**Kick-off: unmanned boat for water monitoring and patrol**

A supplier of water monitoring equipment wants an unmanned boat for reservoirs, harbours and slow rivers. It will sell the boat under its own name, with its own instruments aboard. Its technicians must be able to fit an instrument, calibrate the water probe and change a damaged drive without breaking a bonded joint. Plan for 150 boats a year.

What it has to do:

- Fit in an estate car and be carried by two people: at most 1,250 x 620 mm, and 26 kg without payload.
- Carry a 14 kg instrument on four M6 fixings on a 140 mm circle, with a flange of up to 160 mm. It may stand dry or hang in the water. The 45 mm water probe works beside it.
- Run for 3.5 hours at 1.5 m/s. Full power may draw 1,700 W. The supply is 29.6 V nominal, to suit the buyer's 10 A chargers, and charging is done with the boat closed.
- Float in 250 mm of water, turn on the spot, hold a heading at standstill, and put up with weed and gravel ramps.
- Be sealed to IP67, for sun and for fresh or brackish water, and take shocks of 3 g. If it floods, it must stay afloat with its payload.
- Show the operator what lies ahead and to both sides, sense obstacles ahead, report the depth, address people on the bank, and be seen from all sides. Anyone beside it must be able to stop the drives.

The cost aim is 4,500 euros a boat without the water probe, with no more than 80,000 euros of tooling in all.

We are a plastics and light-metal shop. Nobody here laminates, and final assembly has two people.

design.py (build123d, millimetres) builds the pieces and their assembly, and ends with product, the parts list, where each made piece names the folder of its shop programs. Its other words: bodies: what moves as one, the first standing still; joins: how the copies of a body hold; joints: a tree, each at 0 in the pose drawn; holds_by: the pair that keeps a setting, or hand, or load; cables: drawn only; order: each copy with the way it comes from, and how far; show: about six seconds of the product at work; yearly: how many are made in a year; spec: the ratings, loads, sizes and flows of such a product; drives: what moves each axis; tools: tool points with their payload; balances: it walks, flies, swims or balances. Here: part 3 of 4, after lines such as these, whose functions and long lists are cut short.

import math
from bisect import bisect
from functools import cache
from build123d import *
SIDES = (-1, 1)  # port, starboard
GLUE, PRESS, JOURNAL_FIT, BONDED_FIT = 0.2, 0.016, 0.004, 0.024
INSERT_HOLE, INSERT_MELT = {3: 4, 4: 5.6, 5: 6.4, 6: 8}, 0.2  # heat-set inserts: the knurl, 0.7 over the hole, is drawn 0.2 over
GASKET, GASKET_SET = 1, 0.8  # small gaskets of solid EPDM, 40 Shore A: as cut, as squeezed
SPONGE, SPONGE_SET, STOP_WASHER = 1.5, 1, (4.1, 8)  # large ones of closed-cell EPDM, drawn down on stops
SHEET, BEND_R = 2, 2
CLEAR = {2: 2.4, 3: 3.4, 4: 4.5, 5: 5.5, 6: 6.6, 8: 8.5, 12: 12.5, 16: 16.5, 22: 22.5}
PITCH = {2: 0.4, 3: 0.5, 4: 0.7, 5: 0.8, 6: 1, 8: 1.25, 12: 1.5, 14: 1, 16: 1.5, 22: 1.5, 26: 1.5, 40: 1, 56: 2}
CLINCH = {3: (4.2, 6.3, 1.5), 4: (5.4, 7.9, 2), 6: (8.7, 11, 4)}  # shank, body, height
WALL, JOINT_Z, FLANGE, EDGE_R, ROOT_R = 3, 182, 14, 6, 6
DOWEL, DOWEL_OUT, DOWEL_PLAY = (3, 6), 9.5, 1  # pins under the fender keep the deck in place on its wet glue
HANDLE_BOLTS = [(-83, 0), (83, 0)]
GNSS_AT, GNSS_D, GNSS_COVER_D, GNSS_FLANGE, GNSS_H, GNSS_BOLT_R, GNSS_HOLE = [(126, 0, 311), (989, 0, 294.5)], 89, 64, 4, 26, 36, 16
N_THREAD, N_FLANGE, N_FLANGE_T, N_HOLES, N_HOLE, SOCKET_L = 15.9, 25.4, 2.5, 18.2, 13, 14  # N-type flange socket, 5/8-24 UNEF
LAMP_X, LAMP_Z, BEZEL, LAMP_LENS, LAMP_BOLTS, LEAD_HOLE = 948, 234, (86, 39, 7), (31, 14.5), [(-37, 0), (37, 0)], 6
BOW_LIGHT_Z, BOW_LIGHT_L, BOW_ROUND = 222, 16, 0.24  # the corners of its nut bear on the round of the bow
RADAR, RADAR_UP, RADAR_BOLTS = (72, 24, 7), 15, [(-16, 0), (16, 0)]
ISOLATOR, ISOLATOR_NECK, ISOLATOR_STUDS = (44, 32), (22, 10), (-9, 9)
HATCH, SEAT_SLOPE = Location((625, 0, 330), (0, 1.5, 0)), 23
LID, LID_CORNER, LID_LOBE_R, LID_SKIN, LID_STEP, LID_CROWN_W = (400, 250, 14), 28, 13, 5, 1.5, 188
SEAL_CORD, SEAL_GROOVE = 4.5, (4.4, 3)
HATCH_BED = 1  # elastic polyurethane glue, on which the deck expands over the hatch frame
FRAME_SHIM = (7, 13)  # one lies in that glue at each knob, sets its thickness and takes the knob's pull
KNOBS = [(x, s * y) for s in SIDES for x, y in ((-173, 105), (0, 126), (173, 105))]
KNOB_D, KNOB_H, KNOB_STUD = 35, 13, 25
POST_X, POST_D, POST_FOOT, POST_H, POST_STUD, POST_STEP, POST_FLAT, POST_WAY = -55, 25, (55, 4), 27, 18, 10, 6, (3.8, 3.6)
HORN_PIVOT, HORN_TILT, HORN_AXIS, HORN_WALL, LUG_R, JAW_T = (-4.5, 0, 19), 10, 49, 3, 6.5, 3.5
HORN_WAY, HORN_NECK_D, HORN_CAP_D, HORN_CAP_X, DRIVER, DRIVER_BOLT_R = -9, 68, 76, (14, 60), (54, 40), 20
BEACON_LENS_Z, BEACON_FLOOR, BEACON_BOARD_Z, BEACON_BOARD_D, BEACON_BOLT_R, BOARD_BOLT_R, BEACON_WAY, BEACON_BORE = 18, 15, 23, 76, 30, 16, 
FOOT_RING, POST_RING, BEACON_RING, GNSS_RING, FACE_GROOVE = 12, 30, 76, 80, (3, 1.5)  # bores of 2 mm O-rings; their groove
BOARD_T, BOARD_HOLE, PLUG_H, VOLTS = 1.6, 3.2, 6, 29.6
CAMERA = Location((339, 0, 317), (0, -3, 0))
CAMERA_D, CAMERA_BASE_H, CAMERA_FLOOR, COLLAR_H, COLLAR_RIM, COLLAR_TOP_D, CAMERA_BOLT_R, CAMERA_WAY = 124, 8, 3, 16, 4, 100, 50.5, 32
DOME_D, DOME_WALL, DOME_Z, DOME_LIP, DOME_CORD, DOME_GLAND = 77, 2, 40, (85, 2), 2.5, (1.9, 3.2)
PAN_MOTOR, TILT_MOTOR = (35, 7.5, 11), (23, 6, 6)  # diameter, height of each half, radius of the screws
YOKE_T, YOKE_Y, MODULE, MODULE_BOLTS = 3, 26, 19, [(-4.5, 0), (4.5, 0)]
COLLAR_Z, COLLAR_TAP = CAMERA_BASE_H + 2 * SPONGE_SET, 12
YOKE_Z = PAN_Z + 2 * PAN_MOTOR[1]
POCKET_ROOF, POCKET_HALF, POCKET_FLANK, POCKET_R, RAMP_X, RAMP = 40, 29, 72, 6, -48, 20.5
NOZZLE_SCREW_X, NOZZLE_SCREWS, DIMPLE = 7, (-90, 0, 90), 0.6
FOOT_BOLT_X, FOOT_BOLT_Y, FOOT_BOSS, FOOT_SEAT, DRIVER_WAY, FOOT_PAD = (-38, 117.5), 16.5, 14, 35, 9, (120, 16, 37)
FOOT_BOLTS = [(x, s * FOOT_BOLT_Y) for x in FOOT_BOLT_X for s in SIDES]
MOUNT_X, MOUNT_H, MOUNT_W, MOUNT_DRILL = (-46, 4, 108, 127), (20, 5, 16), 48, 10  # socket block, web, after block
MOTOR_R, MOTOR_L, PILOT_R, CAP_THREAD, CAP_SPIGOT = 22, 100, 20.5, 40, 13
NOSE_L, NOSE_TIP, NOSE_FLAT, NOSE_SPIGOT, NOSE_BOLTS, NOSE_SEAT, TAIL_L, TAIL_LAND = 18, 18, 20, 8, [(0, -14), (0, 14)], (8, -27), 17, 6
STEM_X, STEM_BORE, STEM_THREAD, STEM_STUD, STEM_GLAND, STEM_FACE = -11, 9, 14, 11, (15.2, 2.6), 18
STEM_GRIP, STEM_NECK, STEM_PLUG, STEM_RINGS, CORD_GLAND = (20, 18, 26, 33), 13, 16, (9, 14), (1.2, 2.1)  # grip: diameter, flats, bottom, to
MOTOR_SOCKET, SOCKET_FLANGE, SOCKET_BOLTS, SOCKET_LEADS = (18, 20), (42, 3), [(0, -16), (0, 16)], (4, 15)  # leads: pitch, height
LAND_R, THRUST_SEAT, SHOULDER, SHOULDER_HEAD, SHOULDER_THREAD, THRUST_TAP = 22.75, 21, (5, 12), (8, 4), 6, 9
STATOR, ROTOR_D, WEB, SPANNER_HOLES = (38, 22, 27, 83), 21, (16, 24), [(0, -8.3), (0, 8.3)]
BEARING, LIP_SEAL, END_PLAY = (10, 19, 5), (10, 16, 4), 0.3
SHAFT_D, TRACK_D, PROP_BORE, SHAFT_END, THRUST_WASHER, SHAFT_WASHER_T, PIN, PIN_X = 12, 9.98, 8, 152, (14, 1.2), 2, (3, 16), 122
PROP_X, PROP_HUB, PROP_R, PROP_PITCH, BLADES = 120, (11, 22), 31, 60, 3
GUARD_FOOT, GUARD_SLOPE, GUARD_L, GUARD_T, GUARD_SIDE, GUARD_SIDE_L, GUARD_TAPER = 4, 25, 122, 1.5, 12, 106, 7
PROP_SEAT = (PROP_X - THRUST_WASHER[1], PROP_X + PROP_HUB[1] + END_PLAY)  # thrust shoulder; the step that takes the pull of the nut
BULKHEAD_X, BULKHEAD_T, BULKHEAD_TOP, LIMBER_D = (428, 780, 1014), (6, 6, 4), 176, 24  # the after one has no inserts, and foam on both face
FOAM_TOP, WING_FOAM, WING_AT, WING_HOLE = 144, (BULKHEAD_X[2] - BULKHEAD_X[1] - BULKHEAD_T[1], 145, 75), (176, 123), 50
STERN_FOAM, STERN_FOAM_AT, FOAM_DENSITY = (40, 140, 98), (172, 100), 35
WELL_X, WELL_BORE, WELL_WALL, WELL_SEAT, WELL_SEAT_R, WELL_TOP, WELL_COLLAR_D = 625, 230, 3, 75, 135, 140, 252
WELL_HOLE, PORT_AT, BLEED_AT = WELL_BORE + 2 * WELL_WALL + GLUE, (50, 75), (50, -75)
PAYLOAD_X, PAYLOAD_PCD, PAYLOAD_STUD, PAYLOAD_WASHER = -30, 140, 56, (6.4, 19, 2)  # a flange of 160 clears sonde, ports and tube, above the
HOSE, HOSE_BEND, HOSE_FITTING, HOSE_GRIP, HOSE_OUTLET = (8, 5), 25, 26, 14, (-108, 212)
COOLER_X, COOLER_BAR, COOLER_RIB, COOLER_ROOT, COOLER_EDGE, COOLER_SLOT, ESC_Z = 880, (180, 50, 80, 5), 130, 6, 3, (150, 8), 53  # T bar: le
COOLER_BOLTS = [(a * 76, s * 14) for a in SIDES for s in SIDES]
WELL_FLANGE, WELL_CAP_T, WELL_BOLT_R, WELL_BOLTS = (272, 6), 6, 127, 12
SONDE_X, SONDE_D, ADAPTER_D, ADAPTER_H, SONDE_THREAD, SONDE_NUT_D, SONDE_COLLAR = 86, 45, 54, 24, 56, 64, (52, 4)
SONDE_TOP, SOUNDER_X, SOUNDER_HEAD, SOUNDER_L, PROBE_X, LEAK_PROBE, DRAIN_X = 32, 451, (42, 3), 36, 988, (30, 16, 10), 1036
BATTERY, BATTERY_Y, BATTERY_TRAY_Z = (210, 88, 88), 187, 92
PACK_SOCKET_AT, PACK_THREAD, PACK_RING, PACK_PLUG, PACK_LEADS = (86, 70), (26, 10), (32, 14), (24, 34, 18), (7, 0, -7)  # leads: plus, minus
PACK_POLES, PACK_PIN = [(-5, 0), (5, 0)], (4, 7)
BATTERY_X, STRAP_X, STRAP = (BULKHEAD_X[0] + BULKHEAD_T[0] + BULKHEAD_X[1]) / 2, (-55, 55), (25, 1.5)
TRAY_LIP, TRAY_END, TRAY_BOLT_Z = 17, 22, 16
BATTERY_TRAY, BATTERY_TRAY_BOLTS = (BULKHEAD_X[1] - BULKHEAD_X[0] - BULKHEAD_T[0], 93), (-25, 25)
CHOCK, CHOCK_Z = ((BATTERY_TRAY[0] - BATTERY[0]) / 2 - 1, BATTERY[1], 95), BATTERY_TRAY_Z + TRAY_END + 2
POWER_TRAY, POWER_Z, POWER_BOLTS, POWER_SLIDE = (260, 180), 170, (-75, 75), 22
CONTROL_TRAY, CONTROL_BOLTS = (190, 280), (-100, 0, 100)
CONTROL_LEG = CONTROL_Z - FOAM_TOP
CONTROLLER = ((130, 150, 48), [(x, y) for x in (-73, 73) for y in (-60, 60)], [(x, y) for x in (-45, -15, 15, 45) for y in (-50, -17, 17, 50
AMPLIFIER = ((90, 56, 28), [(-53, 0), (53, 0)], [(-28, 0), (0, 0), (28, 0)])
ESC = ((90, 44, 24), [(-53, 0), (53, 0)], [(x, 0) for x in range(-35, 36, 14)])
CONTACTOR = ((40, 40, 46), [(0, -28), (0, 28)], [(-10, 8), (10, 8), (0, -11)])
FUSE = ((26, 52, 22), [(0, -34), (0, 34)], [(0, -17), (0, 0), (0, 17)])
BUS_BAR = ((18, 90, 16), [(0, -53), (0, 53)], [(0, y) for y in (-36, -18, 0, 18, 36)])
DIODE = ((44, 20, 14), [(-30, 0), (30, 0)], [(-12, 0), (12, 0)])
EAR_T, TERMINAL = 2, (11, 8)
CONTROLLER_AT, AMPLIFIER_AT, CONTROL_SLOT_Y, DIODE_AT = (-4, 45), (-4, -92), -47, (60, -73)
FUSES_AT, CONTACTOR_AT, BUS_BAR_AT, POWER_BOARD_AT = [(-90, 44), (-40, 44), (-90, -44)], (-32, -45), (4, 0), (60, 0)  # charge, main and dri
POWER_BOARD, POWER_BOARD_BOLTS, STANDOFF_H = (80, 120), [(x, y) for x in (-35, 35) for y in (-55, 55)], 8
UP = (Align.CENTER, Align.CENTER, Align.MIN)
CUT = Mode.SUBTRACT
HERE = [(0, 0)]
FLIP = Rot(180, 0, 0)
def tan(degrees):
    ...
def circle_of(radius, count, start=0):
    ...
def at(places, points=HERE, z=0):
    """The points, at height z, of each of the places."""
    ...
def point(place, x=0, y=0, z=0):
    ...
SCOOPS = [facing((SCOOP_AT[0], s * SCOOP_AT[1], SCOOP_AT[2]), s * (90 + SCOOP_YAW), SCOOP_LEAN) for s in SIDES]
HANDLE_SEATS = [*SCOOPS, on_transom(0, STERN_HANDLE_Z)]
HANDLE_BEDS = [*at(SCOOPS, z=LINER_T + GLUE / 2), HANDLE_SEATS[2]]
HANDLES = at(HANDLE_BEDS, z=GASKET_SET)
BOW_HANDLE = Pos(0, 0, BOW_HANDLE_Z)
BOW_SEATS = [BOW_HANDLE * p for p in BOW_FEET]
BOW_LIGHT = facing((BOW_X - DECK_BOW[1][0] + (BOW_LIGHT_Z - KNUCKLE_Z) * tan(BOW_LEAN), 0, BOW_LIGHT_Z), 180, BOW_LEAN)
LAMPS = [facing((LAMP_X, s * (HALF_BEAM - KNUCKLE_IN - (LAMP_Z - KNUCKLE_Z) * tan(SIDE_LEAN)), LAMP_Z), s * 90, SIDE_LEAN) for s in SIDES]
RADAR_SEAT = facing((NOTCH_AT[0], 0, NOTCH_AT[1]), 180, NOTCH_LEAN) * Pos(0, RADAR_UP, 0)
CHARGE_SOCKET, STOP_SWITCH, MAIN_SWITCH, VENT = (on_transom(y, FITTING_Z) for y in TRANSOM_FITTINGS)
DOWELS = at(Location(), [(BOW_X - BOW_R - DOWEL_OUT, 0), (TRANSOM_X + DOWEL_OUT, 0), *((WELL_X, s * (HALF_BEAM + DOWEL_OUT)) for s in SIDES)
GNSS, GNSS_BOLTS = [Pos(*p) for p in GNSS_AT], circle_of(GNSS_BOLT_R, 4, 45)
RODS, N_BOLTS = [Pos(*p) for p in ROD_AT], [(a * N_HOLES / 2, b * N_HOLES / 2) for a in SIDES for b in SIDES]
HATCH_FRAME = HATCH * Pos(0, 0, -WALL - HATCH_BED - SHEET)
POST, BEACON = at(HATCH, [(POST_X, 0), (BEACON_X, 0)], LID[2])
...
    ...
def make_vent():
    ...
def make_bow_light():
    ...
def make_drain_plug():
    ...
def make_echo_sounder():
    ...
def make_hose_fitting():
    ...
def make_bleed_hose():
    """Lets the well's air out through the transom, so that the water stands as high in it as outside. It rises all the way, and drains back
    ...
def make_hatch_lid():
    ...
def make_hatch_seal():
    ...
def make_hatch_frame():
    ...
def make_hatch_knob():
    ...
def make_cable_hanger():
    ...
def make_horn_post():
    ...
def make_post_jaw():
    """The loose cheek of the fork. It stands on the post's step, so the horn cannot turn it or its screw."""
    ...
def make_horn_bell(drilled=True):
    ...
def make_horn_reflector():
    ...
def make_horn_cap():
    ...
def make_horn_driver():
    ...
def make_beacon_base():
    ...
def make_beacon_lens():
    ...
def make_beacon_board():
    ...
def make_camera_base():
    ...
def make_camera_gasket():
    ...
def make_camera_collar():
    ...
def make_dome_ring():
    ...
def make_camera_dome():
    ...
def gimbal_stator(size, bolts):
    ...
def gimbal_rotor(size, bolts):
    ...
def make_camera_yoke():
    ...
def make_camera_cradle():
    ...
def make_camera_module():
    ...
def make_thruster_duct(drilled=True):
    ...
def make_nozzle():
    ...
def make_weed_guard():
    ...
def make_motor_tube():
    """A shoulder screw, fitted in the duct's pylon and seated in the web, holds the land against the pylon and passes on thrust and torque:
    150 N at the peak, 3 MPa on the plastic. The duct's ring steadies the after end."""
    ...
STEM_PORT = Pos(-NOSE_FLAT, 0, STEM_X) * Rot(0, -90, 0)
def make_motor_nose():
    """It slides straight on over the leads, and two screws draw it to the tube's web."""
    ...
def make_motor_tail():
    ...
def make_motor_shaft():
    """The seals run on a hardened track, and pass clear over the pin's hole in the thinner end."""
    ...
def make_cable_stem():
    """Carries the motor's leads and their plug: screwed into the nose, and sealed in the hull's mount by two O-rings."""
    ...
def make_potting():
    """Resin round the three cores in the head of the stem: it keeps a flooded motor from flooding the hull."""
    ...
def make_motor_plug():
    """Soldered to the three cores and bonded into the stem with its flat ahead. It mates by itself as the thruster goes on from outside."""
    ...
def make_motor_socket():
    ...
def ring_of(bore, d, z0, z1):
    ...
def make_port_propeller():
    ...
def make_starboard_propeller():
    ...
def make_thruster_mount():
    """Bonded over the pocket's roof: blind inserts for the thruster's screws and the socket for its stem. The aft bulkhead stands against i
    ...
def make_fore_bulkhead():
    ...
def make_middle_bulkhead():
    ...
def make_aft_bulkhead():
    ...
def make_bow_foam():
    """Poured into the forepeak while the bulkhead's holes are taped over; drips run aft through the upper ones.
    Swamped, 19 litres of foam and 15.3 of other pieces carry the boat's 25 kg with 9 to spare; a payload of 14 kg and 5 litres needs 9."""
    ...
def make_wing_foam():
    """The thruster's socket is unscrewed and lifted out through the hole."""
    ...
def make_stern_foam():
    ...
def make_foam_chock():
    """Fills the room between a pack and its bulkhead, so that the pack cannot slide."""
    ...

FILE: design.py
def make_cooling_plate():
    """A T bar. Its flange lies in the water under the keel; its rib rises through a slot and carries both speed controllers.
    Their 80 W at full power warm the flange by 5 K and the rib by 28 K more."""
    length, width, height, t = COOLER_BAR
    with BuildPart() as cooler:
        with BuildSketch(Plane.XZ) as side:
            Polygon(*both_sides([(length / 2, -t), (length / 2, 0), (COOLER_RIB / 2, 0), (COOLER_RIB / 2, height - t)]), align=None)
            fillet(side.vertices().filter_by(lambda v: abs(v.Y) < 0.01 and abs(v.X) < length / 2 - 1), COOLER_ROOT)
        extrude(amount=t / 2, both=True)
        Box(length, width, t, align=(Align.CENTER, Align.CENTER, Align.MAX))
        chamfer(cooler.edges().group_by(Axis.Z)[0], COOLER_EDGE)
        bores(COOLER_BOLTS, CLEAR[4], -t, 0)
        bores(at(ESC_SEATS[1], ESC[1]), CLEAR[4], -t, 0)
    return cooler.part


def make_well_tube():
    return ring_of(WELL_BORE, WELL_BORE + 2 * WELL_WALL, WELL_SEAT - WELL_TOP, 0)


def make_well_collar():
    """Laps the joint where the tube passes through the hull."""
    return ring_of(WELL_HOLE, WELL_COLLAR_D, 0, WELL_FLANGE[1])


def well_ring(bore, t, hole):
    with BuildPart() as ring:
        rounds(HERE, WELL_FLANGE[0], 0, t)
        bores(HERE, bore, 0, t)
        bores(WELL_HOLES, hole, 0, t)
    return ring.part


def make_well_flange():
    return well_ring(WELL_HOLE, WELL_FLANGE[1], INSERT_HOLE[4])


def make_well_gasket():
    return well_ring(WELL_BORE, SPONGE, CLEAR[STOP_WASHER[1]])


def make_well_cap():
    with BuildPart() as cap:
        rounds(HERE, WELL_FLANGE[0], 0, WELL_CAP_T)
        bores(WELL_HOLES, CLEAR[4], 0, WELL_CAP_T)
        bores([(SONDE_X, 0)], ADAPTER_D + GLUE, 0, WELL_CAP_T)
        bores(PAYLOAD_BOLTS, CLEAR[6], 0, WELL_CAP_T)  # the studs stand out both ways: an instrument is bolted on top or hung in the water below
        bores([PORT_AT], CLEAR[16], 0, WELL_CAP_T)  # for the M16 gland of its cable
        bores([BLEED_AT], CLEAR[12], 0, WELL_CAP_T)
    return cap.part


def make_sonde_adapter():
    bore, r, thread = SONDE_D / 2 + 0.1, ADAPTER_D / 2, SONDE_THREAD / 2
    with BuildPart() as adapter:
        turned((bore, -12), (r, -12, 1), (r, 0), (SONDE_NUT_D / 2, 0), (SONDE_NUT_D / 2, 8), (thread - 1.4, 8), (thread - 1.4, 12), (thread, 12), (thread, ADAPTER_H, 1.3), (bore, ADAPTER_H, 1))
    return adapter.part


def make_sonde_nut():
    thread, seat = SONDE_THREAD / 2, SONDE_COLLAR[1]
    with BuildPart() as nut:
        turned((thread, -11), (SONDE_NUT_D / 2, -11, 0.8), (SONDE_NUT_D / 2, seat + 4, 1), (SONDE_D / 2 + 0.5, seat + 4), (SONDE_D / 2 + 0.5, seat), (thread + 0.2, seat), (thread + 0.2, 0), (thread, 0))
    return nut.part


def make_sonde():
    r, (collar_d, collar_h) = SONDE_D / 2, SONDE_COLLAR
    with BuildPart() as sonde:
        turned((0, -95), (r, -95, 1), (r, -11.4), (r - 1.5, -11.4), (r - 1.5, -8.6), (r, -8.6), (r, 0), (collar_d / 2, 0), (collar_d / 2, collar_h), (r - 2, collar_h), (r - 2, 22, 4), (7, 22), (7, SONDE_TOP), (0, SONDE_TOP))
        rounds(circle_of(13, 5), 12, -140, -95)  # pH, oxygen, conductivity, turbidity, temperature
    return sonde.part


def tray(length, width, lips):
    """A sheet with bent lips; their corners are left open."""
    with BuildSketch() as floor:
        Rectangle(length, width)
        for heading, reach, _, run, _ in lips:
            with Locations(Rot(0, 0, heading)):
                Rectangle(reach - SHEET - BEND_R, run, align=(Align.MIN, Align.CENTER))
    extrude(floor.sketch, SHEET)
    for flange in lips:
        lip(*flange)


def lip_holes(length, ends, bolts):
    bores([Pos(s * length / 2, y, TRAY_BOLT_Z) * ALONG for s in ends for y in bolts], CLEAR[5], -SHEET - 1, SHEET + 1)


BATTERY_LIPS = [*((a, BATTERY_TRAY[0] / 2, 0, BATTERY_TRAY[1] - 14, TRAY_END) for a in (0, 180)), *((a, BATTERY_TRAY[1] / 2, 0, BATTERY_TRAY[0] - 14, TRAY_LIP) for a in (90, 270))]
POWER_LIPS = [(180, POWER_TRAY[0] / 2, 0, POWER_TRAY[1] - 14, TRAY_END), *((90 * s, POWER_TRAY[1] / 2, -s * POWER_SLIDE / 2, POWER_TRAY[0] - 24 - POWER_SLIDE, TRAY_LIP) for s in SIDES)]
CONTROL_LIPS = [(0, CONTROL_TRAY[0] / 2, 0, CONTROL_TRAY[1] - 14, TRAY_END), *((a, CONTROL_TRAY[1] / 2, 0, CONTROL_TRAY[0] - 24, CONTROL_LEG) for a in (90, 270))]


def make_battery_tray():
    with BuildPart() as part:
        tray(BATTERY_TRAY[0] - 14, BATTERY_TRAY[1] - 14, BATTERY_LIPS)
        lip_holes(BATTERY_TRAY[0], SIDES, BATTERY_TRAY_BOLTS)
        with BuildSketch(), GridLocations(105, 0, 3, 1):
            RectangleRounded(85, 62, 12)
        extrude(amount=SHEET, mode=CUT)
    return part.part


def make_power_tray():
    """It lies with its lips down. With its two screws under the hatch out, it slides forward and lifts through the hatchway."""
    with BuildPart() as part:
        tray(POWER_TRAY[0] - 14, POWER_TRAY[1] - 14, POWER_LIPS)
        lip_holes(POWER_TRAY[0], [-1], POWER_BOLTS)
        bores([(x, -y) for x, y in POWER_EARS], CLINCH[4][0], 0, SHEET)
        bores(at(Pos(*POWER_BOARD_AT), POWER_BOARD_BOLTS), CLINCH[3][0], 0, SHEET)
        with BuildSketch():
            with Locations(POWER_BOARD_AT):
                RectangleRounded(POWER_BOARD[0] - 20, POWER_BOARD[1] - 20, 12)
            with Locations(((FUSES_AT[0][0] + FUSES_AT[1][0]) / 2, 0)):
                SlotOverall(POWER_TRAY[1] - 40, 28, rotation=90)
        extrude(amount=SHEET, mode=CUT)
    return part.part


def make_controller_tray():
    with BuildPart() as part:  # it lies with its lips down
        tray(CONTROL_TRAY[0] - 14, CONTROL_TRAY[1] - 14, CONTROL_LIPS)
        lip_holes(CONTROL_TRAY[0], [1], CONTROL_BOLTS)
        bores([(x, -y) for x, y in CONTROL_EARS], CLINCH[4][0], 0, SHEET)
        with BuildSketch():  # a window under each unit saves weight
            for (x, y), (length, width, _) in ((CONTROLLER_AT, CONTROLLER[0]), (AMPLIFIER_AT, AMPLIFIER[0])):
                with Locations((x, -y)):
                    RectangleRounded(length - 20, width - 20, 12)
            with Locations((0, -CONTROL_SLOT_Y)):
                SlotOverall(CONTROL_TRAY[0] - 54, 30)
        extrude(amount=SHEET, mode=CUT)
        with BuildSketch(Plane.XZ), Locations((0, CONTROL_LEG / 2 + 3)):
            SlotOverall(CONTROL_TRAY[0] - 54, CONTROL_LEG / 2)
        extrude(amount=CONTROL_TRAY[1], both=True, mode=CUT)
    return part.part


def boxed_unit(size, ears, terminals):
    with BuildPart() as unit:
        Box(*size, align=UP)
        fillet(unit.edges().filter_by(Axis.Z), 4)
        chamfer(unit.edges().group_by(Axis.Z)[-1], 1.5)
        with BuildSketch(), Locations(*ears):
            RectangleRounded(18, 18, 3)
        extrude(amount=EAR_T)
        bores(ears, CLEAR[4], 0, EAR_T)
        rounds(terminals, TERMINAL[0], size[2], size[2] + TERMINAL[1])
    return unit.part


def make_battery():
    with BuildPart() as pack:
        Box(*BATTERY, align=UP)
        fillet(pack.edges(), 4)
        rounds([PACK_SOCKET], PACK_THREAD[0], 0, PACK_THREAD[1])
        bores(at(PACK_SOCKET, PACK_POLES, PACK_THREAD[1]), PACK_PIN[0], -PACK_PIN[1] - 1, 0)
    return pack.part


def make_pack_plug():
    """An angled plug, locked by hand with a threaded ring."""
    (d, length), (thread_d, depth) = PACK_RING, PACK_THREAD
    with BuildPart() as plug:
        with Locations((0, 0, length)):
            Box(*PACK_PLUG, align=UP)
        fillet(plug.edges().filter_by(Axis.Z), 4)
        turned((0, depth), (thread_d / 2, depth), (thread_d / 2, 2), (d / 2, 2, 0.5), (d / 2, length, 1), (0, length))
        rounds(PACK_POLES, PACK_PIN[0], depth - PACK_PIN[1], depth)
    return plug.part


def make_battery_strap():
    with BuildPart() as strap:
        with BuildSketch(Plane.YZ) as loop:
            Polygon(*both_sides([(BATTERY_TRAY[1] / 2, 0), (BATTERY_TRAY[1] / 2, TRAY_LIP + 1), (BATTERY[1] / 2, SHEET + BATTERY[2])]), align=None)
            fillet(loop.vertices(), 4)
            inside = loop.face()
            offset(amount=STRAP[1])
            add(inside, mode=CUT)
        extrude(amount=STRAP[0] / 2, both=True)
    return strap.part


def make_power_board():
    with BuildPart() as board:
        Box(*POWER_BOARD, BOARD_T, align=UP)
        bores(POWER_BOARD_BOLTS, BOARD_HOLE, 0, BOARD_T)
    return board.part


def make_leak_probe():
    with BuildPart() as probe:
        Box(*LEAK_PROBE, align=UP)
        fillet(probe.edges().filter_by(Axis.Z), 3)
    return probe.part


# ---------------------------------------------------------------- standard parts

def hexagon(flats, z0, z1, mode=Mode.ADD):
    with BuildSketch(Plane.XY.offset(z0)) as six:
        RegularPolygon(flats / 2, 6, major_radius=False)
    extrude(six.sketch, z1 - z0, mode=mode)


@cache
def button_screw(d, length):
    r, h = {3: 2.85, 4: 3.8, 5: 4.75, 6: 5.25}[d], 0.55 * d
    with BuildPart() as screw:
        turned((0, -length), (d / 2, -length, 0.12 * d), (d / 2, 0), (r, 0), (r, 0.15 * h), (0.9 * r, 0.4 * h), (0.42 * r, h), (0, h))
        hexagon(0.62 * d, 0.3 * h, h, CUT)
    return screw.part


@cache
def cap_screw(d, length):
    r = {2: 1.9, 4: 3.5, 5: 4.25}[d]
    with BuildPart() as screw:
        turned((0, -length), (d / 2, -length, 0.12 * d), (d / 2, 0), (r, 0), (r, d, 0.1 * d), (0, d))
        hexagon(0.8 * d, 0.45 * d, d, CUT)
    return screw.part


def make_shoulder_screw():
    (d, length), (head, height) = SHOULDER, SHOULDER_HEAD
    r, tip = d / 2 - 0.01, -length - SHOULDER_THREAD
    with BuildPart() as screw:
        turned((0, tip), (2, tip, 0.5), (2, -length), (r, -length), (r, 0), (head / 2, 0), (head / 2, height, 0.4), (0, height))
        hexagon(2.5, height - 2.5, height, CUT)
    return screw.part


def make_set_screw():
    with BuildPart() as screw:
        turned((0, -4), (1.5, -4, 0.4), (1.5, 0), (0, 0))
        hexagon(1.5, -1.5, 0, CUT)
    return screw.part


@cache
def nut(d):
    flats, h, collar = {3: (5.5, 2.4, 4), 4: (7, 3.2, 5), 5: (8, 4.7, 6.2), 6: (10, 5.2, 0), 12: (18, 6, 0), 16: (24, 8, 0), 22: (27, 5, 0)}[d]
    with BuildPart() as part:
        hexagon(flats, 0, h)
        if collar:
            rounds(HERE, 0.9 * flats, h, collar)
        bores(HERE, d, 0, h + collar)
    return part.part


@cache
def insert(d, length):
    return ring_of(d, INSERT_HOLE[d] + INSERT_MELT, -length, 0)

@cache
def clinch_nut(d):
    shank, body, h = CLINCH[d]
    with BuildPart() as part:
        turned((d / 2, -0.9), (shank / 2, -0.9), (shank / 2, 0), (body / 2, 0), (body / 2, h), (d / 2, h))
    return part.part


def make_hatch_nut():
    shank, body, h = CLINCH[6]
    with BuildPart() as part:  # closed, as the knobs stand outside the seal
        turned((3, -0.9), (shank / 2, -0.9), (shank / 2, 0), (body / 2, 0), (body / 2, h), (3.9, h), (3.9, 12.2, 0.5), (0, 12.2), (0, 9), (3, 9))
    return part.part


@cache
def o_ring(bore, cord):
    with BuildPart() as ring:
        Torus((bore + cord) / 2, cord / 2)
    return ring.part


def make_payload_stud():
    with BuildPart() as stud:
        turned((0, -PAYLOAD_STUD), (3, -PAYLOAD_STUD, 0.6), (3, 0, 0.6), (0, 0))
    return stud.part


def dowel(d, length):
    with BuildPart() as pin:
        turned((0, 0), (d / 2, 0, 0.3), (d / 2, length, 0.3), (0, length))
    return pin.part


def each(piece, places, turn=Location()):
    return [p * turn * piece for p in places]


if __name__ == "__main__":
    lamp, rotor = make_lamp(), ring_of(SHAFT_D + 0.05, ROTOR_D, STATOR[2] + 1, STATOR[3] - 1)
    bore, outside, width = BEARING
    inner_ring, outer_ring, bearings = ring_of(bore, 12.9, 0, width), ring_of(13, outside, 0, width), [p * Pos(0, 0, x) for p in MOTORS for x in BEARING_X]
    ring_z, camera_seals = 1 - FACE_GROOVE[1], [CAMERA, CAMERA * Pos(0, 0, COLLAR_Z - SPONGE_SET)]
    assembly = Compound(children=[
        Location() * make_hull(),  # Hull-1
        Location() * make_deck(),  # Deck-1
        *each(dowel(*DOWEL), at(DOWELS, z=-WALL)),  # Deck pin
        SCOOPS[0] * make_port_scoop_liner(),  # Port scoop liner-1
        SCOOPS[1] * make_starboard_scoop_liner(),  # Starboard scoop liner-1
        Location() * make_port_keel_shoe(),  # Port keel shoe-1
        Location() * make_starboard_keel_shoe(),  # Starboard keel shoe-1
        Location() * make_keel_skid(),  # Keel skid-1
        Location() * make_stem_guard(),  # Stem guard-1
        Location() * make_fender(),  # Fender-1
        Pos(0, 0, JOINT_Z) * make_bow_bumper(),  # Bow bumper-1

        *each(make_carry_handle(), HANDLES),  # Carry handle
        BOW_HANDLE * make_bow_handle(),  # Bow handle-1
        *each(insert(6, 8), at(HANDLES, HANDLE_BOLTS) + BOW_SEATS, FLIP),  # Handle insert
        *each(make_handle_plate(), at(HANDLE_SEATS, z=-WALL - SHEET)),  # Handle plate
        *each(ring_of(6.4, 12, 0, 1.6), at(BOW_SEATS, z=-WALL - 1.7)),  # Handle washer
        *each(button_screw(6, 14), at(SCOOPS, HANDLE_BOLTS, -WALL - SHEET), FLIP),  # Side handle screw
        *each(button_screw(6, 12), at(HANDLE_SEATS[2], HANDLE_BOLTS, -WALL - SHEET) + at(BOW_SEATS, z=-WALL - 1.7), FLIP),  # Handle screw
        *each(make_handle_gasket(), [p * Rot(0, 0, a) for p in HANDLE_BEDS for a in (0, 180)]),  # Handle gasket
        *each(o_ring(FOOT_RING, 2), at(BOW_SEATS, z=-ring_z)),  # Handle O-ring

        *each(make_positioning_antenna(), GNSS),  # Positioning antenna
        *each(make_antenna_socket(), at(RODS, z=GASKET_SET)),  # Antenna socket
        *each(make_socket_gasket(), RODS),  # Socket gasket
        *each(make_socket_plate(), at(RODS, z=-WALL - SHEET)),  # Socket plate
        *each(make_antenna_foot(), at(RODS, z=GASKET_SET)),  # Antenna foot
        *each(make_antenna_rod(), at(RODS, z=GASKET_SET)),  # Antenna rod
        *each(button_screw(3, 14), at(GNSS, GNSS_BOLTS, GNSS_FLANGE) + at(RODS, N_BOLTS, GASKET_SET + N_FLANGE_T)),  # Antenna screw
        *each(nut(3), at(GNSS, GNSS_BOLTS, -WALL) + at(RODS, N_BOLTS, -WALL - SHEET), FLIP * Rot(0, 0, 15)),  # Antenna nut
        *each(o_ring(GNSS_RING, 2), at(GNSS, z=-ring_z)),  # Flange O-ring
        *each(make_lamp_gasket(), LAMPS),  # Lamp gasket
        *each(make_lamp_bezel(), at(LAMPS, z=SPONGE_SET)),  # Lamp bezel
        LAMPS[0] * Pos(0, 0, SPONGE_SET) * lamp,  # Port lamp-1
        LAMPS[1] * Pos(0, 0, SPONGE_SET) * lamp,  # Starboard lamp-1
        *each(insert(3, 4), at(LAMPS, LAMP_BOLTS, SPONGE_SET), FLIP),  # Bezel insert
        RADAR_SEAT * make_radar_gasket(),  # Radar gasket-1
        RADAR_SEAT * Pos(0, 0, GASKET_SET) * make_radar(),  # Radar-1
        Location() * make_radar_hood(),  # Radar hood-1
        *each(button_screw(3, 8), at(LAMPS, LAMP_BOLTS, -WALL) + at(RADAR_SEAT, RADAR_BOLTS, -WALL), FLIP),  # Fitting screw
        STOP_SWITCH * make_stop_switch(),  # Stop switch-1
        CHARGE_SOCKET * make_charge_socket(),  # Charge socket-1
        MAIN_SWITCH * make_main_switch(),  # Main switch-1
        MAIN_SWITCH * nut(22),  # Switch nut-1
        VENT * make_vent(),  # Vent-1
        BOW_LIGHT * make_bow_light(),  # Bow light-1
        *each(make_drain_plug(), DRAINS),  # Drain plug
        SOUNDER * make_echo_sounder(),  # Echo sounder-1
        *each(make_hose_fitting(), [BLEED_OUT, BLEED_IN]),  # Hose fitting
        Location() * make_bleed_hose(),  # Bleed hose-1
        *each(nut(12), at([*DRAINS, VENT, BLEED_OUT], z=-WALL) + at(BLEED_IN, z=-WELL_CAP_T) + at(BOW_LIGHT, z=-WALL - BOW_ROUND), FLIP),  # Fitting nut M12
        *each(nut(16), at([SOUNDER, STOP_SWITCH, CHARGE_SOCKET], z=-WALL) + at(POST, z=-LID_SKIN - 3) + at(CABLE_PORT, z=-WELL_CAP_T), FLIP),  # Fitting nut M16
        POST * Pos(0, 0, -LID_SKIN - 3) * ring_of(17, 30, 0, 3),  # Post washer-1

        HATCH * make_hatch_lid(),  # Hatch lid-1
        HATCH * Pos(0, 0, SEAL_GROOVE[1] - SEAL_CORD / 2) * make_hatch_seal(),  # Hatch seal-1
        HATCH_FRAME * make_hatch_frame(),  # Hatch frame-1
        *each(ring_of(*FRAME_SHIM, 0, HATCH_BED), at(HATCH_FRAME, KNOBS, SHEET)),  # Frame shim
        *each(make_hatch_nut(), at(HATCH_FRAME, KNOBS), FLIP),  # Hatch nut
        *each(make_hatch_knob(), at(HATCH, KNOBS, LID[2] - LID_STEP), Rot(0, 0, 45)),  # Hatch knob
        *each(make_cable_hanger(), HANGERS),  # Cable hanger
        POST * make_horn_post(),  # Horn post-1
        POST * make_post_jaw(),  # Post jaw-1
        POST * Pos(0, 0, ring_z) * o_ring(POST_RING, 2),  # Post O-ring-1
        POST * Pos(POST_WAY[0], 0, POST_STEP) * ring_of(2.5, 3.9, -7, 0),  # Wire seal-1
        HORN * make_horn_bell(),  # Horn bell-1
        HORN * make_horn_reflector(),  # Horn reflector-1
        HORN * make_horn_cap(),  # Horn cap-1
        HORN * make_horn_driver(),  # Horn driver-1
        *each(button_screw(3, 8), at(HORN, DRIVER_BOLTS, HORN_WALL)),  # Driver screw
        HORN * Pos(0, 0, -DRIVER[1] - 3) * FLIP * button_screw(4, 8),  # Horn cap screw-1
        POST * JAW_SEAT * ring_of(5.3, 10, 0, 1),  # Pivot washer-1
        POST * JAW_SEAT * Pos(0, 0, 1) * button_screw(5, 22),  # Pivot screw-1
        BEACON * make_beacon_base(),  # Beacon base-1
        BEACON * Pos(0, 0, BEACON_LENS_Z) * make_beacon_lens(),  # Beacon lens-1
        BEACON * Pos(0, 0, BEACON_BOARD_Z) * make_beacon_board(),  # Beacon board-1
        BEACON * Pos(0, 0, ring_z) * o_ring(BEACON_RING, 2),  # Beacon O-ring-1
        *each(button_screw(4, 14), at(BEACON, BEACON_BOLTS, -LID_SKIN), FLIP),  # Beacon screw
        *each(ring_of(BOARD_HOLE, 6, 0, BEACON_BOARD_Z - BEACON_FLOOR), at(BEACON, BEACON_BOARD_BOLTS, BEACON_FLOOR)),  # Board spacer
        *each(button_screw(3, 16), at(BEACON, BEACON_BOARD_BOLTS, BEACON_BOARD_Z + BOARD_T)),  # Spacer screw

        *each(make_camera_gasket(), camera_seals),  # Camera gasket
        *each(ring_of(*STOP_WASHER, 0, SPONGE_SET), at(camera_seals, CAMERA_BOLTS) + at(WELL, WELL_HOLES)),  # Stop washer
        CAMERA * Pos(0, 0, SPONGE_SET) * make_camera_base(),  # Camera base-1
        CAMERA * Pos(0, 0, COLLAR_Z) * make_camera_collar(),  # Camera collar-1
        CAMERA * Pos(0, 0, COLLAR_Z + COLLAR_H) * make_dome_ring(),  # Dome ring-1
        CAMERA * Pos(0, 0, COLLAR_Z) * make_camera_dome(),  # Dome window-1
        CAMERA * Pos(0, 0, COLLAR_Z + DOME_LIP[1] + DOME_GLAND[1] / 2) * o_ring(DOME_D + DOME_GLAND[0] - DOME_CORD, DOME_CORD),  # Dome O-ring-1
        *each(button_screw(4, 22), at(CAMERA, CAMERA_BOLTS, -WALL), FLIP),  # Camera screw
        PAN * gimbal_stator(PAN_MOTOR, PAN_BOLTS),  # Pan stator-1
        PAN * gimbal_rotor(PAN_MOTOR, PAN_BOLTS),  # Pan rotor-1
        CAMERA * Pos(0, 0, YOKE_Z) * make_camera_yoke(),  # Camera yoke-1
        TILT * gimbal_stator(TILT_MOTOR, TILT_BOLTS),  # Tilt stator-1
        TILT * gimbal_rotor(TILT_MOTOR, TILT_BOLTS),  # Tilt rotor-1
        HEAD * make_camera_cradle(),  # Camera cradle-1
        HEAD * make_camera_module(),  # Camera module-1
        *each(cap_screw(2, 6), at(CAMERA, PAN_BOLTS, SPONGE_SET) + at(TILT, TILT_BOLTS, -YOKE_T), FLIP),  # Gimbal screw
        *each(cap_screw(2, 6), at(CAMERA, PAN_BOLTS, YOKE_Z + YOKE_T) + at(TILT, TILT_BOLTS, 2 * TILT_MOTOR[1] + 2) + at(HEAD, MODULE_BOLTS, MODULE / 2 + 2)),  # Gimbal screw

        *each(make_thruster_duct(), DUCTS),  # Thruster duct
        *each(make_nozzle(), MOTORS),  # Nozzle
        *each(make_set_screw(), [p * q * Pos(0, 0, 4 - DIMPLE - 0.6 * tan(31)) for p in MOTORS for q in NOZZLE_HOLES]),  # Nozzle screw
        *each(make_weed_guard(), DUCTS, GUARD),  # Weed guard
        *each(button_screw(3, 12), at([p * GUARD * q for p in DUCTS for q in GUARD_HOLES], z=GUARD_T)),  # Guard screw
        *each(nut(3), at([p * GUARD * q for p in DUCTS for q in GUARD_HOLES], z=-3.25), FLIP),  # Guard nut
        *each(make_motor_tube(), MOTORS),  # Motor tube
        *each(make_shoulder_screw(), at(DUCTS, [(THRUST_X, 0)], THRUST_HEAD_Z)),  # Pylon screw
        *each(make_motor_nose(), MOTORS),  # Motor nose
        *each(cap_screw(4, 50), at(MOTORS, NOSE_BOLTS, NOSE_SEAT[1]), FLIP),  # Nose screw
        *each(make_motor_tail(), MOTORS),  # Motor tail
        *each(o_ring(38.5, 1.5), [p * Pos(0, 0, z) for p in MOTORS for z in (3, MOTOR_L - 3)]),  # Motor O-ring
        *each(ring_of(STATOR[1], STATOR[0], *STATOR[2:]), MOTORS),  # Thruster stator
        *each(rotor, MOTORS),  # Thruster rotor
        *each(make_motor_shaft(), MOTORS),  # Motor shaft
        *each(inner_ring, bearings),  # Bearing inner ring
        *each(outer_ring, bearings),  # Bearing outer ring
        *each(ring_of(*LIP_SEAL[:2], -LIP_SEAL[2], 0), [p * Pos(0, 0, MOTOR_L + TAIL_L - TAIL_LAND - k * LIP_SEAL[2]) for p in MOTORS for k in (0, 1)]),  # Shaft seal
        *each(make_cable_stem(), STEMS),  # Cable stem
        *each(make_potting(), at(MOTOR_PLUGS, z=-MOUNT_H[0])),  # Potting resin
        *each(make_motor_plug(), MOTOR_PLUGS),  # Thruster plug
        *each(o_ring(12.5, 1.5), at(STEMS, z=NOSE_FLAT - STEM_GLAND[1] + 1)),  # Stem O-ring
        *each(o_ring(13.3, 1.5), [p * Pos(0, 0, POCKET_ROOF + z) for p in STEMS for z in STEM_RINGS]),  # Plug O-ring
        *each(ring_of(PROP_BORE + 0.1, THRUST_WASHER[0], 0, THRUST_WASHER[1]), at(MOTORS, z=PROP_SEAT[0])),  # Thrust washer
        *each(dowel(*PIN), MOTORS, Pos(-PIN[1] / 2, 0, PIN_X) * ALONG),  # Drive pin
        MOTORS[0] * Pos(0, 0, PROP_X) * make_port_propeller(),  # Port propeller-1
        MOTORS[1] * Pos(0, 0, PROP_X) * make_starboard_propeller(),  # Starboard propeller-1
        *each(ring_of(5.3, 15, 0, SHAFT_WASHER_T), at(MOTORS, z=PROP_SEAT[1])),  # Shaft washer
        *each(nut(5), at(MOTORS, z=PROP_SEAT[1] + SHAFT_WASHER_T)),  # Shaft nut
        *each(make_thruster_mount(), MOUNTS),  # Thruster mount
        *each(insert(5, 8), at(MOUNTS, FOOT_BOLTS), FLIP),  # Mount insert
        *each(make_motor_socket(), MOTOR_SOCKETS),  # Thruster socket
        *each(insert(3, 4), at(MOTOR_SOCKETS, SOCKET_BOLTS)),  # Socket insert
        *each(button_screw(3, 8), at(MOTOR_SOCKETS, SOCKET_BOLTS, SOCKET_FLANGE[1])),  # Socket screw
        *each(cap_screw(5, 16), at(DUCTS, FOOT_BOLTS, FOOT_SEAT), FLIP),  # Thruster screw

        Location() * make_fore_bulkhead(),  # Fore bulkhead-1
        Location() * make_middle_bulkhead(),  # Middle bulkhead-1
        Location() * make_aft_bulkhead(),  # Aft bulkhead-1
        Location() * make_bow_foam(),  # Bow foam-1
        *each(make_wing_foam(), WINGS),  # Wing foam
        *each(make_stern_foam(), [Pos(BULKHEAD_X[2] + BULKHEAD_T[2] + STERN_FOAM[0] / 2, s * STERN_FOAM_AT[0], STERN_FOAM_AT[1]) for s in SIDES]),  # Stern foam
        WELL * make_well_tube(),  # Well tube-1
        Pos(WELL_X, 0, WELL_SEAT + WALL + GLUE / 2) * make_well_collar(),  # Well collar-1
        WELL * Pos(0, 0, -WELL_FLANGE[1]) * make_well_flange(),  # Well flange-1
        WELL * make_well_gasket(),  # Well gasket-1
        WELL * Pos(0, 0, SPONGE_SET) * make_well_cap(),  # Well cap-1
        *each(insert(4, 6), at(WELL, WELL_HOLES)),  # Well insert
        *each(button_screw(4, 12), at(WELL, WELL_HOLES, SPONGE_SET + WELL_CAP_T)),  # Well screw
        *each(make_payload_stud(), at(WELL, PAYLOAD_BOLTS, SPONGE_SET + (WELL_CAP_T + PAYLOAD_STUD) / 2)),  # Payload stud
        *each(ring_of(*PAYLOAD_WASHER[:2], 0, PAYLOAD_WASHER[2]), at(WELL, PAYLOAD_BOLTS, SPONGE_SET + WELL_CAP_T) + at(WELL, PAYLOAD_BOLTS, SPONGE_SET - PAYLOAD_WASHER[2])),  # Payload washer
        *each(nut(6), at(WELL, PAYLOAD_BOLTS, SPONGE_SET + WELL_CAP_T + PAYLOAD_WASHER[2])),  # Payload nut
        *each(nut(6), at(WELL, PAYLOAD_BOLTS, SPONGE_SET - PAYLOAD_WASHER[2]), FLIP),  # Payload nut
        CABLE_PORT * make_port_plug(),  # Blanking plug-1
        ADAPTER * make_sonde_adapter(),  # Sonde adapter-1
        SONDE * make_sonde(),  # Water quality sonde-1
        SONDE * Pos(0, 0, -10) * o_ring(42, 2),  # Sonde O-ring-1
        SONDE * make_sonde_nut(),  # Sonde nut-1
        *each(make_battery_tray(), BATTERY_TRAYS),  # Battery tray
        *each(make_battery(), BATTERIES),  # Battery pack
        *each(make_pack_plug(), PACK_PLUGS),  # Pack plug
        *each(make_battery_strap(), at(BATTERY_TRAYS, [(x, 0) for x in STRAP_X])),  # Battery strap
        *each(make_foam_chock(), [Pos(BATTERY_X + a * (BATTERY_TRAY[0] - CHOCK[0]) / 2, s * BATTERY_Y, CHOCK_Z) for a in SIDES for s in SIDES]),  # Foam chock
        CONTROL * FLIP * make_controller_tray(),  # Controller tray-1
        POWER * FLIP * make_power_tray(),  # Power tray-1
        COOLER * make_cooling_plate(),  # Cooling plate-1
        *each(button_screw(4, 16), at(COOLER * FLIP, COOLER_BOLTS, COOLER_BAR[3]) + at(ESC_ON[0], ESC[1], EAR_T)),  # Cooler screw
        *each(ring_of(4.3, 12, 0, 1), at(COOLER, COOLER_BOLTS, WALL)),  # Cooler washer
        *each(nut(4), at(COOLER, COOLER_BOLTS, WALL + 1) + at(ESC_ON[1], ESC[1], EAR_T)),  # Cooler nut
        *each(insert(4, 6), [p for _, p in TRAY_FIXINGS]),  # Bulkhead insert
        *each(button_screw(4, 8), [p * Pos(0, 0, SHEET) for _, p in TRAY_FIXINGS]),  # Tray screw
        CONTROLLER_ON * boxed_unit(*CONTROLLER),  # Main controller-1
        AMPLIFIER_ON * boxed_unit(*AMPLIFIER),  # Amplifier-1
        *each(boxed_unit(*ESC), ESC_ON),  # Speed controller
        CONTACTOR_ON * boxed_unit(*CONTACTOR),  # Contactor-1
        FUSES_ON[0] * boxed_unit(*FUSE),  # Charge fuse-1
        FUSES_ON[1] * boxed_unit(*FUSE),  # Main fuse-1
        FUSES_ON[2] * boxed_unit(*FUSE),  # Drive fuse-1
        BUS_BAR_ON * boxed_unit(*BUS_BAR),  # Bus bar-1
        DIODE_ON * boxed_unit(*DIODE),  # Charge diode-1
        *each(clinch_nut(4), at(CONTROL, CONTROL_EARS, -SHEET) + at(POWER, POWER_EARS, -SHEET), FLIP),  # Unit nut
        *each(button_screw(4, 8), at(CONTROL, CONTROL_EARS, EAR_T) + at(POWER, POWER_EARS, EAR_T)),  # Unit screw
        POWER_BOARD_ON * make_power_board(),  # Power board-1
        *each(ring_of(3, CLINCH[3][0], 0, STANDOFF_H), at(POWER_BOARD_ON, POWER_BOARD_BOLTS, -STANDOFF_H)),  # Standoff
        *each(button_screw(3, 8), at(POWER_BOARD_ON, POWER_BOARD_BOLTS, BOARD_T)),  # Board screw
        *each(make_leak_probe(), PROBES),  # Leak probe
    ])


# ---------------------------------------------------------------- the product

def made(material, finish, *names):
    return {n: {"folder": n.lower().replace(" ", "_"), "material": material, "finish": finish} for n in names}


def stainless(size, *names):
    return {n: {"bought": size, "material": "stainless steel 316", "finish": "stainless steel"} for n in names}


def locked(size, *names):
    return stainless(f"{size} with nylon locking patch", *names)


def unit(what, material, finish, grams, *threads):
    return {"bought": what, "material": material, "finish": finish, "grams": grams, **({"threads": [t for some in threads for t in some]} if threads else {})}


def thread(male, d, z0, z1, places=HERE, pitch=None):
    places = [p if isinstance(p, Location) else Pos(*p) for p in places]
    return [{"male": male, "d": d, "pitch": pitch or PITCH[d], "from": xyz(p, z=z0), "to": xyz(p, z=z1)} for p in places]


def heat_set(d, length, *names):
    what = f"knurled heat-set insert M{d} x {length}, {INSERT_HOLE[d] + 0.7:g} over the knurl, for a hole of {INSERT_HOLE[d]:g}"
    return {n: unit(what, "stainless steel 316", "stainless steel", round(0.006 * d * d * length, 1), thread(False, d, 0, -length)) for n in names}


def buoyancy(size, hole=0):
    what = f"closed-cell polyurethane buoyancy block {FOAM_DENSITY} kg/m3, supplied cut to " + " x ".join(f"{v:g}" for v in size) + f", with a hole of {hole}" * bool(hole)
    return unit(what, "foam", FOAM, round((math.prod(size) - math.pi / 4 * hole ** 2 * size[2]) * FOAM_DENSITY / 1e6))


def xyz(place, x=0, y=0, z=0):
    return [round(v, 3) for v in point(place, x, y, z)]


def out_of(place, way=1):
    return [round(way * v, 6) for v in Plane(place).z_dir]


def copies(name, first, last=None):
    return [f"{name}-{k}" for k in range(first, (last or first) + 1)]


ORANGE, BLACK, WHITE, CARBON, FOAM = "#f4560c paint", "#1c1c1c plastic", "#f2f2f2 plastic", "#303030 plastic", "#d9c98a plastic"
MOTOR = "frameless brushless inrunner motor 38 x 56, 29.6 V 800 W, 280 rpm/V, sensorless"
PAN_UNIT = "brushless gimbal motor 35 x 15, 12 V 3 W, with driver, magnetic encoder and slip ring in its hollow shaft"
TILT_UNIT = "brushless gimbal motor 23 x 12, 12 V 1.5 W, with driver and magnetic encoder"
ROD_UNIT = "glass fibre rod antenna 300 mm with N plug"
PIECES = {
    **made("ASA", CARBON, "Hull", "Port scoop liner", "Starboard scoop liner"),
    **made("ASA", ORANGE, "Deck"),
    **made("ASA", WHITE, "Hatch lid", "Camera base", "Dome ring"),
    **made("ASA", BLACK, "Beacon base", "Horn bell", "Camera collar"),
    **made("acrylic", "clear #f03c0a", "Beacon lens"),
    **made("PA12", BLACK, "Port keel shoe", "Starboard keel shoe", "Keel skid", "Stem guard", "Bow handle", "Lamp bezel", "Radar hood", "Cable hanger",
           "Post jaw", "Horn reflector", "Horn cap", "Camera yoke", "Camera cradle", "Port propeller", "Starboard propeller"),
    **made("PA6-GF30", BLACK, "Carry handle"),
    **made("PP-GF30", BLACK, "Thruster duct"),
    **made("rubber EPDM", "black rubber", "Bow bumper", "Radar gasket", "Handle gasket", "Socket gasket"),
    **made("foam", "black rubber", "Lamp gasket", "Camera gasket", "Well gasket"),  # closed-cell EPDM sponge
    **made("foam", FOAM, "Foam chock"),  # structural foam, 150 kg/m3
    **made("aluminium 5052-H32", "aluminium", "Handle plate", "Socket plate", "Hatch frame", "Battery tray", "Controller tray", "Power tray"),
    **made("aluminium 6063-T6", "aluminium", "Cooling plate"),
    **made("aluminium 6061-T6", "#161616 paint", "Horn post"),
    **made("aluminium 6061-T6", "aluminium", "Nozzle", "Motor tube", "Motor nose", "Motor tail"),
    **made("stainless steel 316", "stainless steel", "Weed guard", "Cable stem"),
    **made("stainless steel 420", "stainless steel", "Motor shaft"),
    **made("ABS", "grey plastic", "Fore bulkhead", "Middle bulkhead", "Aft bulkhead", "Well tube", "Well collar", "Well flange", "Well cap", "Sonde adapter", "Thruster mount"),
    **made("acetal (POM)", BLACK, "Sonde nut"),
    **made("FR4", "green", "Power board"),
    **made("FR4", "black", "Beacon board"),
    **locked("ISO7380 M3x8", "Fitting screw", "Board screw", "Driver screw", "Socket screw"),
    **stainless("ISO7380 M3x12", "Guard screw"),
    **stainless("ISO7380 M3x14 self-sealing under the head", "Antenna screw"),
    **locked("ISO7380 M3x16", "Spacer screw"),
    **locked("ISO7380 M4x8", "Horn cap screw", "Tray screw", "Unit screw"),
    **locked("ISO7380 M4x12", "Well screw"),
    **locked("ISO7380 M4x14", "Beacon screw"),
    **stainless("ISO7380 M4x16 self-sealing under the head", "Cooler screw"),
    **locked("ISO7380 M4x22 self-sealing under the head", "Camera screw"),
    **stainless(f"ROD M6x{PAYLOAD_STUD}", "Payload stud"),
    **locked("ISO4762 M4x50 self-sealing under the head", "Nose screw"),
    **locked("ISO7380 M5x22", "Pivot screw"),
    **locked("ISO7380 M6x12", "Handle screw"),
    **locked("ISO7380 M6x14", "Side handle screw"),
    **locked("ISO4762 M2x6", "Gimbal screw"),
    **locked("ISO4762 M5x16", "Thruster screw"),
    **locked("ISO4026 M3x4", "Nozzle screw"),
    **stainless("ISO10511 M3", "Antenna nut", "Guard nut"),
    **stainless("ISO10511 M4", "Cooler nut"),
    **stainless("ISO4032 M6", "Payload nut"),
    **stainless("ISO7040 M5", "Shaft nut"),
    **locked("ISO4035 M12x1.5", "Fitting nut M12"),
    **locked("ISO4035 M16x1.5", "Fitting nut M16"),
    **stainless("CLINCH M4", "Unit nut"),
    **stainless("STANDOFF M3x8", "Standoff"),
    **heat_set(3, 4, "Bezel insert", "Socket insert"),

    **heat_set(4, 6, "Well insert", "Bulkhead insert"),
    **heat_set(5, 8, "Mount insert"),
    **heat_set(6, 8, "Handle insert"),
    **stainless("ISO7089 M6", "Handle washer"),
    **stainless("ISO7089 M16", "Post washer"),
    **stainless("thick washer 5.3 x 15 x 2 to DIN 7349", "Shaft washer"),
    **stainless("ISO7089 M5", "Pivot washer"),
    **stainless("large washer 4.3 x 12 x 1 to DIN 9021", "Cooler washer"),
    **stainless("shim washer 4 x 8 x 1 to DIN 988", "Stop washer"),
    **stainless("shim washer 7 x 13 x 1 to DIN 988", "Frame shim"),
    **stainless("support washer 8 x 14 x 1.2 to DIN 988", "Thrust washer"),
    **stainless("ISO2338 3x6", "Deck pin"),
    **stainless("ISO2338 3x16", "Drive pin"),
    **{f"Bearing {n} ring": {"bought": "BEARING 6800 2RS C3", "material": "stainless steel 440C", "finish": "stainless steel"} for n in ("inner", "outer")},
    **{f"{n} O-ring": {"bought": f"ORING {size}", "material": "rubber EPDM"} for n, size in
       (("Handle", f"{FOOT_RING}x2"), ("Post", f"{POST_RING}x2"), ("Flange", f"{GNSS_RING}x2"), ("Beacon", f"{BEACON_RING}x2"), ("Dome", "76x2.5"),
        ("Stem", "12.5x1.5"), ("Plug", "13x1.5"), ("Motor", "38.5x1.5"), ("Sonde", "42x2"))},
    "Hatch seal": unit("closed-cell silicone sponge cord 4.5 mm, spliced", "foam", "black rubber", 6),
    "Wire seal": unit("silicone single-wire seal for a 3.6 cavity", "silicone", "black rubber", 0.1),
    "Shaft seal": unit("radial lip seal 10 x 16 x 4, stainless spring", "rubber FKM", "black rubber", 1.5),  # two in a row, with grease between their lips
    "Payload washer": unit("thread-sealing washer 6.4 x 19 x 2, whose bonded EPDM closes round an M6 thread", "stainless steel 316", "stainless steel", 2.3),
    "Pylon screw": unit("hexagon socket shoulder screw 5 x 12, thread M4 x 6, with nylon locking patch", "stainless steel 316", "stainless steel", 4,
                        thread(True, 4, -SHOULDER[1], -SHOULDER[1] - SHOULDER_THREAD)),
    "Thruster plug": unit("keyed three-pole blind-mate plug, 3.5 mm contacts, 60 V 30 A, 60 A peak", "PA6", BLACK, 5),
    "Thruster socket": unit("keyed three-pole blind-mate flange socket, 3.5 mm contacts, 60 V 30 A, 60 A peak, potted, with angled leads", "PA6", BLACK, 12),
    "Hose fitting": unit("through-hull push-in fitting M12 x 1.5 for 8 mm tube, with collet and seal", "acetal (POM)", BLACK, 4, thread(True, 12, 0, -16)),
    "Bleed hose": {**unit("polyurethane hose 8 x 5, by the metre", "TPU", "#3c78c8 plastic", 15), "tube": HOSE[0]},
    "Potting resin": unit("polyurethane potting resin", "resin", BLACK, 1),
    "Bow foam": unit(f"two-part closed-cell polyurethane buoyancy foam {FOAM_DENSITY} kg/m3, poured", "foam", FOAM, 384),
    "Wing foam": buoyancy(WING_FOAM, WING_HOLE),
    "Stern foam": buoyancy(STERN_FOAM),
    "Fender": unit("EPDM edge trim, U profile for 5 to 7 mm, by the metre", "rubber EPDM", "black rubber", 180),
    "Battery strap": unit("hook-and-loop webbing strap 25 mm", "fabric", "black fabric", 12),
    "Positioning antenna": unit("GNSS antenna, flange 89, TNC, IP67", "ASA", WHITE, 120),
    "Antenna socket": unit("N-type flange socket 5/8-24, sealed", "stainless steel 316", "stainless steel", 32, thread(True, N_THREAD, 6, 18, pitch=1.058)),
    "Antenna foot": unit(ROD_UNIT, "aluminium 6061-T6", "black paint", 45, thread(False, N_THREAD, 6, 18, pitch=1.058)),
    "Antenna rod": unit(ROD_UNIT, "glass fibre", "#c4c4c4 paint", 50),
    "Port lamp": unit("LED navigation lamp, red, 12 V 1 W, potted", "PC", "#4a1616 plastic", 18),
    "Starboard lamp": unit("LED navigation lamp, green, 12 V 1 W, potted", "PC", "#1c3a24 plastic", 18),
    "Radar": unit("millimetre-wave obstacle radar 12 V 2 W, IP67", "PBT-GF30", BLACK, 30, thread(False, 3, 0, 5.5, RADAR_BOLTS)),
    "Stop switch": unit("latching stop button 16 mm, IP67 with seal, 36 V 2 A", "stainless steel 316", "#c0281e plastic", 22, thread(True, 16, 0, -16)),
    "Main switch": unit("battery isolator switch 48 V 100 A, IP67 with seal, neck M22 x 1.5", "PA6", BLACK, 95, thread(True, 22, 0, ISOLATOR_NECK[1])),
    "Switch nut": unit("panel lock nut M22 x 1.5", "PA6", BLACK, 2, thread(False, 22, 0, 5)),
    "Charge socket": unit("keyed two-pole charging socket 60 V 15 A, IP67 with seal and cap", "PA6", BLACK, 16, thread(True, 16, 0, -16)),
    "Blanking plug": unit("blanking plug M16 x 1.5 with seal", "PA6", BLACK, 5, thread(True, 16, 0, -16)),
    "Vent": unit("membrane vent M12 x 1.5 with seal", "PA6", BLACK, 4, thread(True, 12, 0, -11)),
    "Bow light": unit("LED marker light M12 x 1.5, amber, 12 V 1 W, IP67 with soft seal", "PC", "#c87814 plastic", 8, thread(True, 12, 0, -BOW_LIGHT_L)),
    "Drain plug": unit("drain plug M12 x 1.5 with seal", "PA6", BLACK, 4, thread(True, 12, 0, -12)),
    "Echo sounder": unit("low-profile through-hull echo sounder 200 kHz 12 V 2 W with seal", "PA6", BLACK, 110, thread(True, 16, 0, -30)),
    "Hatch nut": unit("closed-end self-clinching nut M6", "stainless steel 316", "stainless steel", 4, thread(False, 6, -0.9, 7)),
    "Hatch knob": unit(f"four-lobe knob 35 with stainless stud M6 x {KNOB_STUD}", "stainless steel 316", "#f0f0f0 paint", 16, thread(True, 6, 0, -KNOB_STUD)),
    "Horn driver": unit("waterproof loudspeaker driver 8 ohm 20 W", "steel", "blackened steel", 290, thread(False, 3, 0, -9, DRIVER_BOLTS), thread(False, 4, -DRIVER[1], 8 - DRIVER[1])),
    "Dome window": unit("smoked optical camera dome 3 inch", "PC", "#261c1a plastic", 60),
    "Pan stator": unit(PAN_UNIT, "aluminium 6061-T6", "black paint", 24, thread(False, 2, 0, 5, PAN_BOLTS)),
    "Pan rotor": unit(PAN_UNIT, "aluminium 6061-T6", "dark grey paint", 18, thread(False, 2, 2 * PAN_MOTOR[1], 2 * PAN_MOTOR[1] - 5, PAN_BOLTS)),
    "Tilt stator": unit(TILT_UNIT, "aluminium 6061-T6", "black paint", 10, thread(False, 2, 0, 5, TILT_BOLTS)),
    "Tilt rotor": unit(TILT_UNIT, "aluminium 6061-T6", "dark grey paint", 8, thread(False, 2, 2 * TILT_MOTOR[1], 2 * TILT_MOTOR[1] - 5, TILT_BOLTS)),
    "Camera module": unit("HD camera module 19 x 19, 12 V 2 W", "aluminium 6061-T6", "black paint", 14, thread(False, 2, MODULE / 2, MODULE / 2 - 5, MODULE_BOLTS)),
    "Thruster stator": unit(MOTOR, "steel", "copper", 270),
    "Thruster rotor": unit(MOTOR, "steel", "steel", 105),
    "Water quality sonde": unit("multi-parameter water quality sonde 45 mm, RS485, 12 V 1 W", "acetal (POM)", "#28508c plastic", 380),
    "Battery pack": unit("lithium-ion battery pack 8S 29.6 V 17.5 Ah, with BMS protection for parallel use, thermistor, CAN gauge, 50 A fuse and finger-safe socket", "ABS", "#2a5caa plastic", 2780,
                         thread(True, PACK_THREAD[0], 0, PACK_THREAD[1], [PACK_SOCKET])),
    "Main controller": unit("boat autopilot with IMU, dual GNSS receiver and radios, IP67, 12 V 10 W", "aluminium 6061-T6", "dark grey paint", 750),
    "Amplifier": unit("audio amplifier 12 to 36 V 20 W", "aluminium 6061-T6", "black paint", 120),
    "Speed controller": unit("reversing sensorless speed controller (ESC) 8S 60 A, potted", "aluminium 6061-T6", "#a02020 paint", 140),
    "Contactor": unit("sealed DC contactor 100 A with precharge, coil 12 V 3 W", "PBT-GF30", BLACK, 130),
    "Pack plug": unit("keyed finger-safe angled plug 60 V 50 A, two power and three signal contacts, locking ring M26 x 1.5", "PA6", BLACK, 35, thread(False, PACK_THREAD[0], 2, PACK_THREAD[1])),
    "Charge diode": unit("ideal diode module 60 V 20 A, potted, with covered studs", "aluminium 6061-T6", "black paint", 28),
    "Charge fuse": unit("covered positive bus bar, two studs and one way with a fuse 58 V 15 A", "PA6", BLACK, 45),
    "Main fuse": unit("covered twin fuse holder with common inlet, fuses 58 V 100 A and 5 A", "PA6", BLACK, 45),
    "Drive fuse": unit("covered twin fuse holder with common inlet, two fuses 58 V 50 A", "PA6", BLACK, 45),
    "Leak probe": unit("bilge leak probe, two electrodes", "ABS", BLACK, 6),
    "Board spacer": unit("nylon spacer 3.2 x 6 x 8", "PA6", BLACK, 0.2),
    "Bus bar": unit("covered negative bus bar 150 A, five studs", "PA6", BLACK, 70),
}
for name, planned in {
    "Horn post": thread(True, 16, -3, -POST_STUD) + thread(False, 5, POST_FLAT, 11, [Pos(*HORN_PIVOT) * Rot(-90, 0, 0)]),
    "Beacon base": thread(False, 4, 0, 10, BEACON_BOLTS) + thread(False, 3, BEACON_FLOOR, BEACON_FLOOR - 9, BEACON_BOARD_BOLTS),
    "Camera collar": thread(False, 4, 0, COLLAR_TAP, CAMERA_BOLTS),
    "Nozzle": thread(False, 3, 3, 0, NOZZLE_HOLES),
    "Motor tube": thread(False, 4, *WEB, NOSE_BOLTS) + thread(False, 4, 0, -THRUST_TAP, [THRUST_PORT]) + thread(False, CAP_THREAD, MOTOR_L - 7, MOTOR_L - 13.5),
    "Motor nose": thread(False, STEM_THREAD, -STEM_GLAND[1], -STEM_STUD - 2, [STEM_PORT]),
    "Motor tail": thread(True, CAP_THREAD, MOTOR_L - 8, MOTOR_L - CAP_SPIGOT),
    "Motor shaft": thread(True, 5, PROP_SEAT[1] + 2, SHAFT_END),
    "Cable stem": thread(True, STEM_THREAD, NOSE_FLAT - STEM_GLAND[1], NOSE_FLAT - STEM_STUD),
    "Sonde adapter": thread(True, SONDE_THREAD, 12, ADAPTER_H),
    "Sonde nut": thread(False, SONDE_THREAD, -11, 0),
}.items():
    PIECES[name]["threads"] = planned
for name in ("Pivot screw", "Pivot washer"):
    PIECES[name]["finish"] = "blackened steel"


def joined(how, host, names):
    return [[n, host, how] for n in names]


BULKHEADS = ["Fore bulkhead-1", "Middle bulkhead-1", "Aft bulkhead-1"]
HANDLE_NAMES = [*copies("Carry handle", 1, 3), "Bow handle-1"]
HANDLE_SCREWS = copies("Side handle screw", 1, 4) + copies("Handle screw", 1, 4)
SIDE_NAMES = ("Port", "Starboard")
JOINS = [
    *joined("glue", "Hull-1", ["Deck-1", "Fender-1", "Port keel shoe-1", "Starboard keel shoe-1", "Keel skid-1", "Stem guard-1", "Well tube-1", "Well collar-1", "Bow foam-1", *BULKHEADS,
                               *copies("Leak probe", 1, 4), *copies("Thruster mount", 1, 2)]),
    *joined("glue", "Hull-1", copies("Fitting nut M12", 1, 2)),  # they stay when the drain plugs are out
    ["Cooling plate-1", "Hull-1", "glue"],  # bedded in elastic polyurethane sealant, and bolted
    *joined("press", "Hull-1", copies("Deck pin", 1, 4)),
